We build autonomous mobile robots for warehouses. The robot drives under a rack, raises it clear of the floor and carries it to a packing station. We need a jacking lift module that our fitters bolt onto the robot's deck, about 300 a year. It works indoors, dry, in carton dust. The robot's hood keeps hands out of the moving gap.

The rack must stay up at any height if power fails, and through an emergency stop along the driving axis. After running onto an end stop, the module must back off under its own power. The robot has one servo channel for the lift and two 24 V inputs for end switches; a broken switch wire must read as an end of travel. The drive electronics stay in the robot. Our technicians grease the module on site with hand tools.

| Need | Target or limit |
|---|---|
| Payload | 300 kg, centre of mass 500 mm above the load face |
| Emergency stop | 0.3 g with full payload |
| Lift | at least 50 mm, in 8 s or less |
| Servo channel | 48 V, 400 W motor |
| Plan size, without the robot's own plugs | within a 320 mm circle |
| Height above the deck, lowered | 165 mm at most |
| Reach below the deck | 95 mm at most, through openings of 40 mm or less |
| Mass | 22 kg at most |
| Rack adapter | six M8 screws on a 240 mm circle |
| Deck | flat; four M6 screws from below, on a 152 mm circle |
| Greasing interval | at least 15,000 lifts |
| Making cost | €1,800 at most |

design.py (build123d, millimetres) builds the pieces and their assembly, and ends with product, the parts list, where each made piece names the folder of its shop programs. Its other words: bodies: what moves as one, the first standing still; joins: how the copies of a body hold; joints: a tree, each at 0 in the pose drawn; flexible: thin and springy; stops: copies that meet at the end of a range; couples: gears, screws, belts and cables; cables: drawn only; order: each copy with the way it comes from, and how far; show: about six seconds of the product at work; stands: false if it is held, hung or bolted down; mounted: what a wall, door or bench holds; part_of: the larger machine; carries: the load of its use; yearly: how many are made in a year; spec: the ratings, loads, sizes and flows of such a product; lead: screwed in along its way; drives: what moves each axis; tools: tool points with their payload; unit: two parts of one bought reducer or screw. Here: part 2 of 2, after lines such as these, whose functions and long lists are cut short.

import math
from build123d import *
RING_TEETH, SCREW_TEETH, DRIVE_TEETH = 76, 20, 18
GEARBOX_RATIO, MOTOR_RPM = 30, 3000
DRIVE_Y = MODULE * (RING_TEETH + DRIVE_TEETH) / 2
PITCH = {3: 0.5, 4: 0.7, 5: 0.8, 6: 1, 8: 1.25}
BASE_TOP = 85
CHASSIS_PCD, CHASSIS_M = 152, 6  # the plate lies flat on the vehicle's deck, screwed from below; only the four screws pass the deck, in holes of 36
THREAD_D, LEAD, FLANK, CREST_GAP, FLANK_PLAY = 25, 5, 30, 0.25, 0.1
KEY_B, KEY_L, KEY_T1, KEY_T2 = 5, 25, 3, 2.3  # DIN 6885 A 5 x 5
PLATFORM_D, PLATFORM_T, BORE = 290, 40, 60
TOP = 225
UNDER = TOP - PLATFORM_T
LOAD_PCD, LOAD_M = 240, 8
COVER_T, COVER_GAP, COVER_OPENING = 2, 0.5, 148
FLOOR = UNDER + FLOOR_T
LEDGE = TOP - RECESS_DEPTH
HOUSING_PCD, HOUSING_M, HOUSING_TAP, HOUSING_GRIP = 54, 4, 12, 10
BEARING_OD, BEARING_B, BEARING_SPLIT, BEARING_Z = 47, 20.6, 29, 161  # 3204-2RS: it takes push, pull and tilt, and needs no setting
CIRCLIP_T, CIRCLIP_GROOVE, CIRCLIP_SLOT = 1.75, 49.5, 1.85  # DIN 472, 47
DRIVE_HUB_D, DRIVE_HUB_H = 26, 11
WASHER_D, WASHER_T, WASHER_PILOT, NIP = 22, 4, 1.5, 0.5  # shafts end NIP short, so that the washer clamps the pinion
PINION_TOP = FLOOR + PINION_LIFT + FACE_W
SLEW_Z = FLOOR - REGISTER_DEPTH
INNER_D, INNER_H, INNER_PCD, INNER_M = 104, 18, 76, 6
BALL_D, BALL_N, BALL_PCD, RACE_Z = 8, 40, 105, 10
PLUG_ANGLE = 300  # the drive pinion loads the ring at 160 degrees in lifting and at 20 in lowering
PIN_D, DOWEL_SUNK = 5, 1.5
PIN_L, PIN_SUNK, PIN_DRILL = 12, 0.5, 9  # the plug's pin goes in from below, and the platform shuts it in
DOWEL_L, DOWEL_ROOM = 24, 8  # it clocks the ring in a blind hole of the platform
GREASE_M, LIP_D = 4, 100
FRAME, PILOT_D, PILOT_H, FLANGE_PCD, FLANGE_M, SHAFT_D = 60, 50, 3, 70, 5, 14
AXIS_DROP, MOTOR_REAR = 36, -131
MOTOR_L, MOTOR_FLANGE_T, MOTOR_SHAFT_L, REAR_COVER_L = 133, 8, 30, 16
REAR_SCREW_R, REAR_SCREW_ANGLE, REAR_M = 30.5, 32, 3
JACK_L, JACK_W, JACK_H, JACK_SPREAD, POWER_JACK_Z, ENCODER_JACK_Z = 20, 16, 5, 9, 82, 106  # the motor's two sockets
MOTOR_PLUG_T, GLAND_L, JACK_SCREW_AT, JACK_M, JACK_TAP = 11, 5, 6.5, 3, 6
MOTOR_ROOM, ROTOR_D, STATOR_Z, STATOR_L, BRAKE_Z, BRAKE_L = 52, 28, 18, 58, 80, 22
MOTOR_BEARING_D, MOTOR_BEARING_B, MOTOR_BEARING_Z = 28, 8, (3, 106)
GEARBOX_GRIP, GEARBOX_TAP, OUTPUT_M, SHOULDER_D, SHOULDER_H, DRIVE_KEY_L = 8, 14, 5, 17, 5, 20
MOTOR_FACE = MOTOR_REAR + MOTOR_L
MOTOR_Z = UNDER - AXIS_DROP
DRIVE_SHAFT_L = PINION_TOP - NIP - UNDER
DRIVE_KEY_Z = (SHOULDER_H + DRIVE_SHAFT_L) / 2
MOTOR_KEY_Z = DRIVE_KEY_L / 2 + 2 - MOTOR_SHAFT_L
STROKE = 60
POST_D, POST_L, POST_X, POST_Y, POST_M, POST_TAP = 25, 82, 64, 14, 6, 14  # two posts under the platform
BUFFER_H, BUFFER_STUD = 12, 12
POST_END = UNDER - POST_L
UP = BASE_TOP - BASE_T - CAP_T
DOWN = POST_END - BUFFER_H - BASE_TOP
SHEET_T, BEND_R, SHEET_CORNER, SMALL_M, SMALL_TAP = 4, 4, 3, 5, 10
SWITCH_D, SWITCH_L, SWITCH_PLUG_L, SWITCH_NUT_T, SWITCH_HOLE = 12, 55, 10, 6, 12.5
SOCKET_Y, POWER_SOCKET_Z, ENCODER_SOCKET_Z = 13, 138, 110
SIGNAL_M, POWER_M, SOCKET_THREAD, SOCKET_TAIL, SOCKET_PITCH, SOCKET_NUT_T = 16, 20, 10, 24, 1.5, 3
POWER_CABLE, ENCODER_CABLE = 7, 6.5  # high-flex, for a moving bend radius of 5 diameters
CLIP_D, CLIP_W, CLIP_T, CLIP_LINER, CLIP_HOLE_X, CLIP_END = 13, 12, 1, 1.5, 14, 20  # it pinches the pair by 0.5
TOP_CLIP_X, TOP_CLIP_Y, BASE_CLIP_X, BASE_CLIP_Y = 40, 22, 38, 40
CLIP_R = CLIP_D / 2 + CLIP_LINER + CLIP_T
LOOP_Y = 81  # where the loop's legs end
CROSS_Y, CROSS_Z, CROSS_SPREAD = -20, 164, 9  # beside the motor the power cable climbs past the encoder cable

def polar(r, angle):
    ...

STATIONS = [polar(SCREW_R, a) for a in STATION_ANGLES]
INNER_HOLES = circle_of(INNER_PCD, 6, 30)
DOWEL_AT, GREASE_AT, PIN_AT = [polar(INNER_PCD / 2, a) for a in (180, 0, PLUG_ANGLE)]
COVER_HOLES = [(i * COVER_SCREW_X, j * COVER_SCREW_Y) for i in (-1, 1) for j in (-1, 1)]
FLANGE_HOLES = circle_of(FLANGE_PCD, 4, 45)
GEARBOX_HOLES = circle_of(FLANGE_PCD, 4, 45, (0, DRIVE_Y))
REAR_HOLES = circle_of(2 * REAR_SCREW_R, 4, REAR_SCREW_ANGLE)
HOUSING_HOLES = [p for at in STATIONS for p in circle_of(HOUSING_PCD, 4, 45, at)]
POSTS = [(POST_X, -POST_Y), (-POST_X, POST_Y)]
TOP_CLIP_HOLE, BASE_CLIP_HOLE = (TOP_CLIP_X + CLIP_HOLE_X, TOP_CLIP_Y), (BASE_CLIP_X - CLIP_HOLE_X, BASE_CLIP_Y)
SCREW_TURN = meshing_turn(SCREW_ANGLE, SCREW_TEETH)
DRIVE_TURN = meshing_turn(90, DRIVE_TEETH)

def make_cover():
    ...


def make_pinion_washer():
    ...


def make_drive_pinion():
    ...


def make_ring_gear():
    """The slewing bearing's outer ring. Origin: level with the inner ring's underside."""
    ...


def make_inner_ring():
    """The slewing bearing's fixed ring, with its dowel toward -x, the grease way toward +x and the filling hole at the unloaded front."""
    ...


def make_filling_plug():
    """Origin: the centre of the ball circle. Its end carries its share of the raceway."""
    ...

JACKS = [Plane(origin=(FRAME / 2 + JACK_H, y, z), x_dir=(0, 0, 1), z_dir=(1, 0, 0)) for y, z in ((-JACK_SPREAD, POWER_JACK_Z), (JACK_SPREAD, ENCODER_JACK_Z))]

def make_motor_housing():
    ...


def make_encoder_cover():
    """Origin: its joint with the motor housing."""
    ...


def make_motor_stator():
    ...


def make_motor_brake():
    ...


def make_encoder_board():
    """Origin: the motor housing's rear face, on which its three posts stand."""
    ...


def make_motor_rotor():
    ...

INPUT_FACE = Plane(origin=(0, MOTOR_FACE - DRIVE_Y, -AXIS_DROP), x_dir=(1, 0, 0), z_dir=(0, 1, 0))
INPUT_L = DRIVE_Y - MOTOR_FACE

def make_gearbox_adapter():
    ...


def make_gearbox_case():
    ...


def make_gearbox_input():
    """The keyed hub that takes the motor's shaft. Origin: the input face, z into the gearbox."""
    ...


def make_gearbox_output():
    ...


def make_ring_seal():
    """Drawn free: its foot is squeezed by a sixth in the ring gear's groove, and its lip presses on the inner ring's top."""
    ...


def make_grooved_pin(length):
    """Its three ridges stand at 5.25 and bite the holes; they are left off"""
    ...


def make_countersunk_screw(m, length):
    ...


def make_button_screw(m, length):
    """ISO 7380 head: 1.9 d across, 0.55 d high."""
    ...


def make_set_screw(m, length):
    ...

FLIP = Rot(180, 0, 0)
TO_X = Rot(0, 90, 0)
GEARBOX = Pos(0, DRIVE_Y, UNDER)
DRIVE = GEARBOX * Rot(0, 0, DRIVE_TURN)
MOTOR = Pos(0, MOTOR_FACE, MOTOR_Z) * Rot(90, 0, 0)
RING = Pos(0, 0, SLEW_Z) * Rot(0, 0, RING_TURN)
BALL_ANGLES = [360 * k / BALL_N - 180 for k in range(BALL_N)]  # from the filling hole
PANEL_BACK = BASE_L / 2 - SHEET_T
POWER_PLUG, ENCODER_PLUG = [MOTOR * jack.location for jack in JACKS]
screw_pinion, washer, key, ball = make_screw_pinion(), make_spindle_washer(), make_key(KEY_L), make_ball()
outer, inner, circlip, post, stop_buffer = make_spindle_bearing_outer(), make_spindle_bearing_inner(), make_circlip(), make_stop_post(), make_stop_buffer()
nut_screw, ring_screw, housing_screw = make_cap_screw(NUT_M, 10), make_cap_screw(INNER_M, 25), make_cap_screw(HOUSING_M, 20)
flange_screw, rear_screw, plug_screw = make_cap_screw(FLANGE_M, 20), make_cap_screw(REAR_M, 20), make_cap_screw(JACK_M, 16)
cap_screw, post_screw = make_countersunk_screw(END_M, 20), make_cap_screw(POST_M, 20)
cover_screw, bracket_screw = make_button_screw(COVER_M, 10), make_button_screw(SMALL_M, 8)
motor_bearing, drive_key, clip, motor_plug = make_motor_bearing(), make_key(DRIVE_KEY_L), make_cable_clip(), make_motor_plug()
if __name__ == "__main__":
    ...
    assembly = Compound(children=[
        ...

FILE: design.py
        *[Pos(x, y, UNDER + HOUSING_GRIP) * housing_screw for x, y in HOUSING_HOLES],  # Housing screw
        *[Pos(x, y, BEARING_Z) * outer for x, y in STATIONS],  # Spindle bearing outer
        *[Pos(x, y, BEARING_Z - CIRCLIP_T) * circlip for x, y in STATIONS],  # Circlip
        *[Pos(x, y, POST_END) * post for x, y in POSTS],  # Stop post
        *[Pos(x, y, POST_END) * stop_buffer for x, y in POSTS],  # Stop buffer
        *[Pos(x, y, FLOOR - POST_M) * post_screw for x, y in POSTS],  # Post screw
        Pos(0, 0, SLEW_Z) * make_inner_ring(),  # Inner ring-1
        *[Pos(x, y, SLEW_Z + INNER_H - INNER_M) * ring_screw for x, y in INNER_HOLES],  # Ring screw
        *[Pos(*polar(BALL_PCD / 2, PLUG_ANGLE + a), SLEW_Z + RACE_Z) * ball for a in BALL_ANGLES],  # Ball
        Pos(0, 0, SLEW_Z + RACE_Z) * Rot(0, 0, PLUG_ANGLE) * make_filling_plug(),  # Filling plug-1
        Pos(*PIN_AT, SLEW_Z + PIN_SUNK) * make_grooved_pin(PIN_L),  # Plug pin-1
        Pos(*DOWEL_AT, SLEW_Z + INNER_H - DOWEL_SUNK - DOWEL_L) * make_grooved_pin(DOWEL_L),  # Ring dowel-1
        Pos(*GREASE_AT, SLEW_Z + INNER_H - 1) * make_set_screw(GREASE_M, 4),  # Grease screw-1
        RING * make_ring_gear(),  # Ring gear-1
        RING * make_ring_seal(),  # Ring seal-1
        GEARBOX * make_gearbox_case(),  # Gearbox case-1
        GEARBOX * make_gearbox_adapter(),  # Gearbox adapter-1
        GEARBOX * INPUT_FACE.location * make_gearbox_input(),  # Gearbox input-1
        DRIVE * make_gearbox_output(),  # Gearbox output-1
        DRIVE * Pos(SHAFT_D / 2 - KEY_T1, 0, DRIVE_KEY_Z) * TO_X * drive_key,  # Drive key-1
        MOTOR * Pos(SHAFT_D / 2 - KEY_T1, 0, MOTOR_KEY_Z) * TO_X * drive_key,  # Drive key-2
        DRIVE * Pos(0, 0, SHOULDER_H + DRIVE_HUB_H) * make_drive_pinion(),  # Drive pinion-1
        DRIVE * Pos(0, 0, PINION_TOP - UNDER) * make_pinion_washer(),  # Pinion washer-1
        DRIVE * Pos(0, 0, PINION_TOP - UNDER + WASHER_T) * make_countersunk_screw(OUTPUT_M, 16),  # Pinion screw-1
        *[Pos(x, y, UNDER + GEARBOX_GRIP) * flange_screw for x, y in GEARBOX_HOLES],  # Flange screw
        *[MOTOR * Pos(x, y, MOTOR_FLANGE_T) * flange_screw for x, y in FLANGE_HOLES],  # Flange screw
        MOTOR * make_motor_housing(),  # Motor housing-1
        MOTOR * Pos(0, 0, STATOR_Z) * make_motor_stator(),  # Motor stator-1
        MOTOR * make_motor_rotor(),  # Motor rotor-1
        *[MOTOR * Pos(0, 0, z) * motor_bearing for z in MOTOR_BEARING_Z],  # Motor bearing
        MOTOR * Pos(0, 0, BRAKE_Z) * make_motor_brake(),  # Motor brake-1
        MOTOR * Pos(0, 0, MOTOR_L - REAR_COVER_L) * make_encoder_board(),  # Encoder board-1
        MOTOR * Pos(0, 0, MOTOR_L - REAR_COVER_L) * make_encoder_cover(),  # Encoder cover-1
        *[MOTOR * Pos(x, y, MOTOR_L - REAR_M) * rear_screw for x, y in REAR_HOLES],  # Encoder cover screw
        POWER_PLUG * motor_plug,  # Power plug-1
        ENCODER_PLUG * motor_plug,  # Encoder plug-1
        *[at * Pos(JACK_SCREW_AT, 0, MOTOR_PLUG_T) * plug_screw for at in (POWER_PLUG, ENCODER_PLUG)],  # Plug screw
        Pos(TOP_CLIP_X, TOP_CLIP_Y, UNDER) * FLIP * clip,  # Cable clip-2
        Pos(*TOP_CLIP_HOLE, UNDER - 2 * CLIP_T) * FLIP * make_button_screw(SMALL_M, 10),  # Top clip screw-1
        Pos(0, 0, LEDGE) * make_cover(),  # Cover-1
        *[Pos(x, y, LEDGE + COVER_T) * cover_screw for x, y in COVER_HOLES],  # Cover screw
    ])


# ---- The product

def copies(name, last, first=1):
    return [f"{name}-{k}" for k in range(first, last + 1)]


def made(folder, material, finish):
    return {"folder": folder, "material": material, "finish": finish}


def bought(name, finish, material, grams, *threads):
    return {"bought": name, "finish": finish, "material": material, "grams": grams, "threads": list(threads)}


def thread(male, d, pitch, start, end):
    return {"male": male, "d": d, "pitch": pitch, "from": list(start), "to": list(end)}


def put(names, way, travel):
    return {"put": names, "from": way, "travel": travel}


ABOVE, BELOW, RIGHT, LEFT, FRONT, BACK = [0, 0, 1], [0, 0, -1], [1, 0, 0], [-1, 0, 0], [0, -1, 0], [0, 1, 0]
FOUR = (1, 2, 3, 4)
SERVO = "brushless servo motor, 60 frame, 48 V 400 W 3000 rpm 1.27 N m, with 24 V brake and 17-bit encoder"
REDUCER = "right-angle gearbox, 60 frame, 30:1 (planetary input 10:1, spiral bevel output 3:1), 25 N m, 40 N m peak"
SPINDLE_BEARING = "double-row angular contact ball bearing 3204-2RS, 20 x 47 x 20.6, sealed"
SWITCH = "inductive proximity switch M12x1, flush, 4 mm, NPN {}, 24 V 10 mA, with M12 A plug"
BLACK_SCREW = "blackened steel"
MOTOR_PARTS = ["Motor housing-1", "Motor stator-1", *copies("Motor bearing", 2), "Motor brake-1", "Encoder board-1", "Encoder cover-1"]
SPEED = MOTOR_RPM / 60 / GEARBOX_RATIO * DRIVE_TEETH / SCREW_TEETH * LEAD
PAYLOAD_KG, PAYLOAD_HEIGHT = 300, 500  # a rack, and its centre of mass above the platform


def harness(plug, outward, socket_z):
    """A cable's way from its plug to its socket, this far outside the pair's middle.

    The power cable lies above the encoder cable in the top clip, outside it in the loop, and inboard of it in the base clip.
    From buffer to buffer the loop stays under the platform, inside a circle of 275.
    """
    x, y, z = (plug * Pos(-JACK_L / 2 - GLAND_L, 0, MOTOR_PLUG_T / 2)).position
    (top_x, top_z), (low_x, low_z) = (TOP_CLIP_X, UNDER - CLIP_R + outward), (BASE_CLIP_X - outward, BASE_TOP + CLIP_R)
    tail = PANEL_BACK - SOCKET_TAIL
    rise, across, up = top_z - z, low_x - top_x, low_z - top_z
    radius = math.hypot(across, up) / 2
    last_bend = BASE_CLIP_Y - CLIP_W / 2 - SOCKET_Y
    lean_x, lean_z = polar(1, 2 * math.degrees(math.atan2(socket_z - low_z, tail - low_x + last_bend)))

    def on_loop(body, angle):
        back, on = polar(1, angle)
        return [body, [top_x + across * (1 - back) / 2, LOOP_Y + outward / 2 + radius * on, top_z + up * (1 - back) / 2], [across * on, 2 * radius * back, up * on]]

    return [["platform", [x, y, z], BACK],
            ["platform", [x + math.copysign(CROSS_SPREAD / 2, outward), CROSS_Y, CROSS_Z], [0, TOP_CLIP_Y - CROSS_Y, rise]],
            ["platform", [top_x, TOP_CLIP_Y - CLIP_W / 2, top_z], BACK],
            *[on_loop(body, angle) for body, angle in (("platform", 0), ("platform", 45), ("platform", 90), ("base", 135), ("base", 180))],
            ["base", [low_x, BASE_CLIP_Y - CLIP_W / 2, low_z], FRONT],
            ["base", [low_x + last_bend * lean_x, SOCKET_Y, low_z + last_bend * lean_z], [lean_x, 0, lean_z]],
            ["base", [tail, SOCKET_Y, socket_z], RIGHT]]


def housing_steps(k):
    return {"group": f"housing {k}", "steps": [
        {"put": [f"Bearing housing-{k}"]},
        put([f"Spindle bearing outer-{k}", f"Spindle bearing inner-{k}"], BELOW, 30),
        put([f"Circlip-{k}"], BELOW, 10)]}


def spindle_steps(k):
    return {"group": f"spindle {k}", "steps": [{"put": [f"Lead screw-{k}"]}, put([f"Screw key-{k}"], [*polar(1, SCREW_TURN), 0], 10)]}


def cap_steps(k):
    return {"group": f"cap {k}", "steps": [{"put": [f"End cap-{k}"]}, put([f"Cap buffer-{k}"], ABOVE, 10)]}


def ball_step(k):
    """Each ball goes in at the filling hole and is pushed round the raceway."""
    return {"put": [f"Ball-{k + 1}"], "turn": {"at": [0, 0, SLEW_Z + RACE_Z], "axis": ABOVE, "angle": -BALL_ANGLES[k]}, "path": [[*polar(BORE / 4 - BALL_PCD / 2, PLUG_ANGLE), 0], [0, 0, 30]]}


product = {
    "name": "AMR jacking lift module",
    "yearly": 300,
    "part_of": "autonomous mobile robot",
    "stands": False,
    "mounted": ["Base plate-1"],  # the vehicle's hood guards the screws and the gap under the motor
    "pieces": {
        "Platform": made("platform", "aluminium 6061-T6", "#dcdedb anodised aluminium"),
        "Cover": made("cover", "steel DC01", "#34343a paint"),
        "Base plate": made("base_plate", "steel S355", "black paint"),
        "Lead screw": made("lead_screw", "steel C45", "bright steel"),
        "Lead nut": made("lead_nut", "phosphor bronze", "bronze"),
        "End cap": made("end_cap", "free-cutting steel 11SMnPb30", "blackened steel"),
        "Bearing housing": made("bearing_housing", "aluminium 6061-T6", "#dcdedb anodised aluminium"),
        "Stop post": made("stop_post", "free-cutting steel 11SMnPb30", "blackened steel"),
        "Screw pinion": made("screw_pinion", "alloy steel 42CrMo4", "blackened steel"),
        "Drive pinion": made("drive_pinion", "alloy steel 42CrMo4", "blackened steel"),
        "Spindle washer": made("spindle_washer", "free-cutting steel 11SMnPb30", "blackened steel"),
        "Pinion washer": made("pinion_washer", "free-cutting steel 11SMnPb30", "blackened steel"),
        "Ring gear": made("ring_gear", "alloy steel 42CrMo4", "blackened steel"),
        "Inner ring": made("inner_ring", "alloy steel 42CrMo4", "blackened steel"),
        "Filling plug": made("filling_plug", "alloy steel 42CrMo4", "blackened steel"),
        "Socket plate": made("socket_plate", "mild steel S235", "zinc steel"),
        "Motor housing": bought(SERVO, "#1c1c1e paint", "aluminium", 420,
                                *[thread(False, REAR_M, PITCH[REAR_M], (x, y, MOTOR_L - REAR_COVER_L), (x, y, MOTOR_L - REAR_COVER_L - 8)) for x, y in REAR_HOLES],
                                *[thread(False, JACK_M, PITCH[JACK_M], *[jack.from_local_coords((JACK_SCREW_AT, 0, z)) for z in (0, -JACK_TAP)]) for jack in JACKS]),
        "Motor stator": bought(SERVO, "copper", "electrical steel and copper", 560),
        "Motor rotor": bought(SERVO, "bright steel", "steel and magnets", 330),
        "Motor bearing": bought(SERVO, "ground steel", "bearing steel 100Cr6", 20),
        "Motor brake": bought(SERVO, "zinc steel", "steel", 280),
        "Encoder board": bought(SERVO, "green plastic", "FR4", 8),
        "Encoder cover": bought(SERVO, "#1c1c1e paint", "aluminium", 65),
        "Gearbox case": bought(REDUCER, "#1c1c1e paint", "aluminium and steel", 1170, *[thread(False, FLANGE_M, PITCH[FLANGE_M], (x, y, 0), (x, y, -GEARBOX_TAP)) for x, y in FLANGE_HOLES]),
        "Gearbox adapter": bought(REDUCER, "aluminium", "aluminium", 230,
                                  *[thread(False, FLANGE_M, PITCH[FLANGE_M], (x, -INPUT_L, z - AXIS_DROP), (x, GEARBOX_TAP - INPUT_L, z - AXIS_DROP)) for x, z in FLANGE_HOLES]),
        "Gearbox input": bought(REDUCER, "bright steel", "steel", 160),
        "Gearbox output": bought(REDUCER, "bright steel", "steel", 180, thread(False, OUTPUT_M, PITCH[OUTPUT_M], (0, 0, DRIVE_SHAFT_L), (0, 0, DRIVE_SHAFT_L - GEARBOX_TAP))),
        "Spindle bearing outer": bought(SPINDLE_BEARING, "ground steel", "bearing steel 100Cr6", 115),
        "Spindle bearing inner": bought(SPINDLE_BEARING, "ground steel", "bearing steel 100Cr6", 45),
        "Circlip": {**bought("bore circlip DIN 472 47 x 1.75, groove 49.5 x 1.85", "blackened spring steel", "spring steel", 6.5), "flexible": True},
        "Cap buffer": bought("rubber washer 19 x 32 x 2, NBR 70 Shore A", "black rubber", "rubber NBR", 1.3),
        "Stop buffer": bought("polyurethane buffer 25 x 12, 90 Shore A, with stud M6 x 12", "black rubber", "TPU", 15, thread(True, POST_M, PITCH[POST_M], (0, 0, 0), (0, 0, BUFFER_STUD))),
        "Ring seal": bought("slewing ring lip seal strip, NBR, cut to a 106 ring", "black rubber", "rubber NBR", 3),
        "Ball": {"bought": "BALL 8"},
        "Plug pin": bought("grooved pin ISO8740 5 x 12, steel", BLACK_SCREW, "steel", 1.8),
        "Ring dowel": bought("grooved pin ISO8740 5 x 24, steel", BLACK_SCREW, "steel", 3.7),
        "Screw key": bought("parallel key DIN6885 A 5 x 5 x 25, steel C45", "bright steel", "steel C45", 4.7),
        "Drive key": bought("parallel key DIN6885 A 5 x 5 x 20, steel C45", "bright steel", "steel C45", 3.7),
        # Every screw goes in with medium thread locker, above all those that turn; no join is listed for it
        "Nut screw": {"bought": "ISO4762 M6x10", "finish": BLACK_SCREW},
        "Ring screw": {"bought": "ISO4762 M6x25", "finish": BLACK_SCREW},
        "Housing screw": {"bought": "ISO4762 M4x20", "finish": BLACK_SCREW},
        "Flange screw": {"bought": "ISO4762 M5x20", "finish": BLACK_SCREW},
        "Encoder cover screw": {"bought": "ISO4762 M3x20", "finish": "stainless steel"},
        "Clip screw": {"bought": "ISO4762 M5x6", "finish": BLACK_SCREW},
        "Bracket screw": {"bought": "ISO7380 M5x8", "finish": BLACK_SCREW},
        "Top clip screw": {"bought": "ISO7380 M5x10", "finish": BLACK_SCREW},
        "Plug screw": {"bought": "ISO4762 M3x16", "finish": "stainless steel"},
        "Post screw": {"bought": "ISO4762 M6x20", "finish": BLACK_SCREW},
        "Cap screw": {"bought": "ISO10642 M6x20", "finish": BLACK_SCREW},
        "Spindle screw": {"bought": "ISO10642 M6x20", "finish": BLACK_SCREW},
        "Pinion screw": {"bought": "ISO10642 M5x16", "finish": BLACK_SCREW},
        "Cover screw": {"bought": "ISO7380 M4x10", "finish": "stainless steel"},
        "Grease screw": {"bought": "ISO4026 M4x4", "finish": BLACK_SCREW},
        "Switch nut": {"bought": "ISO4035 M12x1", "finish": "nickel"},
        # The home switch opens as the post comes before it, the limit switch as the post leaves it: a broken wire reads as a limit
        "Home switch": bought(SWITCH.format("NC"), "nickel", "brass", 25, thread(True, SWITCH_D, 1, (0, 0, 0), (0, 0, -SWITCH_L))),
        "Limit switch": bought(SWITCH.format("NO"), "nickel", "brass", 25, thread(True, SWITCH_D, 1, (0, 0, 0), (0, 0, -SWITCH_L))),
        "Power plug": bought("angled servo motor power plug, 4 pins, keyed, 15 A, with cable gland", "black plastic", "PA6-GF30", 9),
        "Encoder plug": bought("angled servo motor encoder and brake plug, 7 pins, keyed, 2 A, with cable gland", "black plastic", "PA6-GF30", 8),
        "Power socket": bought("M17 power panel socket with backshell, 4 pins, 630 V 20 A, rear mount M20x1.5", "nickel", "brass", 55, thread(True, POWER_M, SOCKET_PITCH, (0, 0, 0), (0, 0, SOCKET_THREAD))),
        "Encoder socket": bought("M12 A panel socket with backshell, 8 pins, 30 V 2 A, rear mount M16x1.5", "nickel", "brass", 28, thread(True, SIGNAL_M, SOCKET_PITCH, (0, 0, 0), (0, 0, SOCKET_THREAD))),
        "Power socket nut": bought("hex lock nut M20x1.5, 24 across flats, 3 high", "nickel", "brass", 4.5, thread(False, POWER_M, SOCKET_PITCH, (0, 0, 0), (0, 0, SOCKET_NUT_T))),
        "Encoder socket nut": bought("hex lock nut M16x1.5, 19 across flats, 3 high", "nickel", "brass", 2.8, thread(False, SIGNAL_M, SOCKET_PITCH, (0, 0, 0), (0, 0, SOCKET_NUT_T))),
        "Cable clip": bought("cushioned loop clamp for a 13 mm bundle, M5", "zinc steel", "zinc steel", 7.5),
    },
    # The balls circle at half the ring gear's speed; they are listed with the platform
    "bodies": {
        "base": ["Base plate-1"],
        "platform": ["Platform-1", *copies("Bearing housing", 4), *copies("Housing screw", 16), *copies("Spindle bearing outer", 4), *copies("Circlip", 4),
                     *copies("Stop post", 2), *copies("Stop buffer", 2), *copies("Post screw", 2),
                     "Inner ring-1", *copies("Ring screw", 6), *copies("Ball", BALL_N), "Filling plug-1", "Plug pin-1", "Ring dowel-1", "Grease screw-1",
                     "Gearbox case-1", "Gearbox adapter-1", *copies("Flange screw", 8), *MOTOR_PARTS, *copies("Encoder cover screw", 4),
                     "Power plug-1", "Encoder plug-1", *copies("Plug screw", 2), "Cable clip-2", "Top clip screw-1", "Cover-1", *copies("Cover screw", 4)],
        **{f"screw {k}": [f"{name}-{k}" for name in ("Lead screw", "End cap", "Cap buffer", "Cap screw", "Spindle bearing inner", "Screw key", "Screw pinion", "Spindle washer", "Spindle screw")] for k in FOUR},
        "ring gear": ["Ring gear-1", "Ring seal-1"],
        "drive pinion": ["Gearbox output-1", "Drive key-1", "Drive pinion-1", "Pinion washer-1", "Pinion screw-1"],
        "rotor": ["Motor rotor-1", "Drive key-2", "Gearbox input-1"],
    },
    "joins": [
        *[[f"{a}-{k}", f"{b}-{k}", "press"] for k in FOUR for a, b in (("Spindle bearing outer", "Bearing housing"), ("Screw key", "Lead screw"))],
        ["Drive key-1", "Gearbox output-1", "press"],
        ["Plug pin-1", "Inner ring-1", "press"],
        ["Ring dowel-1", "Inner ring-1", "press"],
        ["Drive key-2", "Motor rotor-1", "press"],
    ],
    "joints": [
        {"name": "lift", "type": "slide", "on": "base", "moves": "platform", "at": [0, 0, UNDER], "axis": ABOVE, "range": [-DOWN, UP]},
        *[{"name": f"screw {k}", "type": "hinge", "on": "platform", "moves": f"screw {k}", "at": [x, y, UNDER], "axis": ABOVE} for k, (x, y) in zip(FOUR, STATIONS)],
        {"name": "ring gear", "type": "hinge", "on": "platform", "moves": "ring gear", "at": [0, 0, SLEW_Z + RACE_Z], "axis": ABOVE},
        {"name": "drive pinion", "type": "hinge", "on": "platform", "moves": "drive pinion", "at": [0, DRIVE_Y, UNDER], "axis": ABOVE},
        {"name": "rotor", "type": "hinge", "on": "platform", "moves": "rotor", "at": [0, MOTOR_FACE, MOTOR_Z], "axis": BACK},
    ],
    # The four caps land together, and so do the two posts; one of each is named
    "stops": [
        {"joint": "lift", "at": UP, "between": ["Cap buffer-1", "Lead nut-1"]},
        {"joint": "lift", "at": -DOWN, "between": ["Stop buffer-1", "Base plate-1"]},
    ],
    # The power runs from the rotor to the lift, and the ring gear meshes with all four screw pinions; listed from the lift back, through one mesh
    "couples": [
        *[{"follows": f"screw {k}", "drive": "lift", "ratio": 360 / LEAD, "between": [f"Lead screw-{k}", f"Lead nut-{k}"]} for k in FOUR],
        {"follows": "ring gear", "drive": "screw 1", "ratio": -SCREW_TEETH / RING_TEETH, "between": ["Ring gear-1", "Screw pinion-1"]},
        {"follows": "drive pinion", "drive": "ring gear", "ratio": -RING_TEETH / DRIVE_TEETH, "between": ["Drive pinion-1", "Ring gear-1"]},
        {"follows": "rotor", "drive": "drive pinion", "ratio": GEARBOX_RATIO, "between": ["Gearbox input-1", "Gearbox output-1"], "unit": True},
    ],
    # Threads and teeth run in lithium EP2 grease, renewed every 20,000 lifts: the open threads by brush, the teeth under the cover, the slewing ring at its grease screw.
    # Rated: the gearbox's 25 N m through the spur gears (0.95) and the screws (0.26: a friction of 0.19, with the grease worn thin); the drive runs limited to it, at 8 A.
    # Peak: 11 A, 1.27 N m at the motor, allowed only for backing off a stop. An overrun at full speed winds the buffers up to 40 N m at the screws; 34 free them, and the peak gives 36.
    "drives": [{"joint": "lift", "by": ["Motor stator-1", "Motor rotor-1"], "rated": 8600, "peak": 11800, "speed": SPEED, "brake": True}],
    "tools": [{"on": "Platform-1", "at": [0, 0, TOP], "payload_kg": PAYLOAD_KG}],
    "carries": [{"on": ["Platform-1"], "newtons": round(9.81 * PAYLOAD_KG)}],
    # Rails, all from the vehicle, whose servo drive has its own fuse and whose emergency stop cuts the drive and drops the brake:
    #   48 V (54.75 V on charge), 3 A at full load, 11 A at most: drive's U, V, W and earth - M17 socket - 4 x 1 mm2 high-flex power cable (15 A) - power plug - motor
    #   5 V, 0.1 A: drive's encoder port - 8-pin M12 socket - two pairs (supply, data) of the shielded 3 x 2 x 0.2 mm2 high-flex cable - encoder plug - encoder board
    #   24 V, 0.3 A: drive's brake output and 0 V - the same socket - that cable's third pair - encoder plug - brake
    #   24 V, 0.02 A: 24 V, 0 V and one of the drive's two limit inputs - the M12 plug in each switch's own end
    "cables": [
        {"d": POWER_CABLE, "finish": "orange rubber", "through": harness(POWER_PLUG, (CLIP_D - POWER_CABLE) / 2, POWER_SOCKET_Z)},
        {"d": ENCODER_CABLE, "finish": "black rubber", "through": harness(ENCODER_PLUG, (ENCODER_CABLE - CLIP_D) / 2, ENCODER_SOCKET_Z)},
    ],
    "order": [
        {"put": ["Base plate-1"]},
        put(copies("Lead nut", 4), ABOVE, 20),
        put(copies("Nut screw", 16), ABOVE, 25),
        put(["Socket plate-1"], ABOVE, 20),
        put(copies("Bracket screw", 2), ABOVE, 20),
        {"group": "home switch", "steps": [{"put": ["Home switch-1"]}, put(["Switch nut-1"], RIGHT, 30)]},
        put(["@home switch"], RIGHT, 40),
        {"group": "limit switch", "steps": [{"put": ["Limit switch-1"]}, put(["Switch nut-2"], RIGHT, 30)]},
        put(["@limit switch"], RIGHT, 40),
        put(copies("Switch nut", 4, 3), LEFT, 35),
        # The harness comes ready made, with its sockets and plugs; the plugs lie free until the head is on
        put(["Power socket-1", "Encoder socket-1"], LEFT, 30),
        put(["Power socket nut-1", "Encoder socket nut-1"], RIGHT, 25),
        put(["Cable clip-1"], ABOVE, 20),
        put(["Clip screw-1"], ABOVE, 20),
        # The screws are greased, and run in to a height gauge
        *[step for k, (x, y) in zip(FOUR, STATIONS) for step in (spindle_steps(k), {**put([f"@spindle {k}"], ABOVE, 115), "lead": LEAD, "at": [x, y, 0]})],
        *[step for k in FOUR for step in (cap_steps(k), put([f"@cap {k}"], BELOW, 15))],
        put(copies("Cap screw", 4), BELOW, 25),

        {"group": "motor", "steps": [
            {"put": [*MOTOR_PARTS, "Motor rotor-1"]},
            put(copies("Encoder cover screw", 4), FRONT, 25),
            put(["Drive key-2"], RIGHT, 10)]},
        {"group": "drive", "steps": [
            {"put": ["Gearbox case-1", "Gearbox adapter-1", "Gearbox input-1", "Gearbox output-1"]},
            put(["@motor"], FRONT, 40),
            put(copies("Flange screw", 8, 5), FRONT, 140),
            put(["Drive key-1"], [*polar(1, DRIVE_TURN), 0], 10)]},
        *[housing_steps(k) for k in FOUR],
        {"group": "head", "steps": [
            {"put": ["Platform-1"]},
            *[step for k in FOUR for step in (put([f"@housing {k}"], BELOW, 20), put(copies("Housing screw", 4 * k, 4 * k - 3), ABOVE, 55))],
            put(copies("Stop post", 2), BELOW, 35),
            put(copies("Post screw", 2), ABOVE, 55),
            put(copies("Stop buffer", 2), BELOW, 20),
            put(["@drive"], BELOW, 40),
            put(copies("Flange screw", 4), ABOVE, 60)]},
        # The four bearings find the screws' cones, and slide down to their collars
        put(["@head"], ABOVE, 130),
        {"put": ["Power plug-1", "Encoder plug-1"], "path": [[10, 0, 0], [0, -80, 0]]},
        put(copies("Plug screw", 2), RIGHT, 70),
        # Both clips close on the cables' marks, which set the loop's length; the top clip's screw is driven through the base plate
        {"put": ["Cable clip-2"], "path": [[0, 0, -5], [0, SOCKET_Y - TOP_CLIP_Y, 0], [120, 0, 0]]},
        put(["Top clip screw-1"], BELOW, 20),
        {"group": "slewing ring", "steps": [
            {"put": ["Inner ring-1"]},
            put(["Ring gear-1"], ABOVE, 25),
            *[ball_step(k) for k in sorted(range(BALL_N), key=lambda k: -abs(BALL_ANGLES[k]))],
            {"put": ["Filling plug-1"], "path": [[*polar(-40, PLUG_ANGLE), 0], [0, 0, 30]]},
            put(["Plug pin-1"], BELOW, 15),
            put(["Ring dowel-1"], ABOVE, 30),
            put(["Grease screw-1"], ABOVE, 10),
            put(["Ring seal-1"], ABOVE, 10)]},
        put(["@slewing ring"], ABOVE, 40),
        put(copies("Ring screw", 6), ABOVE, 45),
        # Each screw is turned up until its collar bears, and its pinion goes on by the keyway that meshes best: the corners are level within 0.04 either way
        put([*copies("Screw pinion", 4), "Drive pinion-1"], ABOVE, 50),
        put([*copies("Spindle washer", 4), "Pinion washer-1"], ABOVE, 15),
        put([*copies("Spindle screw", 4), "Pinion screw-1"], ABOVE, 30),
        # The teeth are greased before the cover goes on
        put(["Cover-1"], ABOVE, 15),
        put(copies("Cover screw", 4), ABOVE, 15),
    ],
    "show": [{"move": {"lift": STROKE}, "seconds": STROKE / SPEED, "steady": True}],
    "spec": {"grams": 20300, "size": [PLATFORM_D, None, TOP], "volts": 48, "watts": 400,
             "loads": [{"on": "Platform-1", "newtons": round(0.3 * 9.81 * PAYLOAD_KG), "way": RIGHT, "at": [0, 0, TOP + PAYLOAD_HEIGHT]}],  # the vehicle's emergency stop at 0.3 g
             "mates": [["Platform-1", f"PCD {LOAD_PCD}"], ["Base plate-1", f"PCD {CHASSIS_PCD}"]]},
}
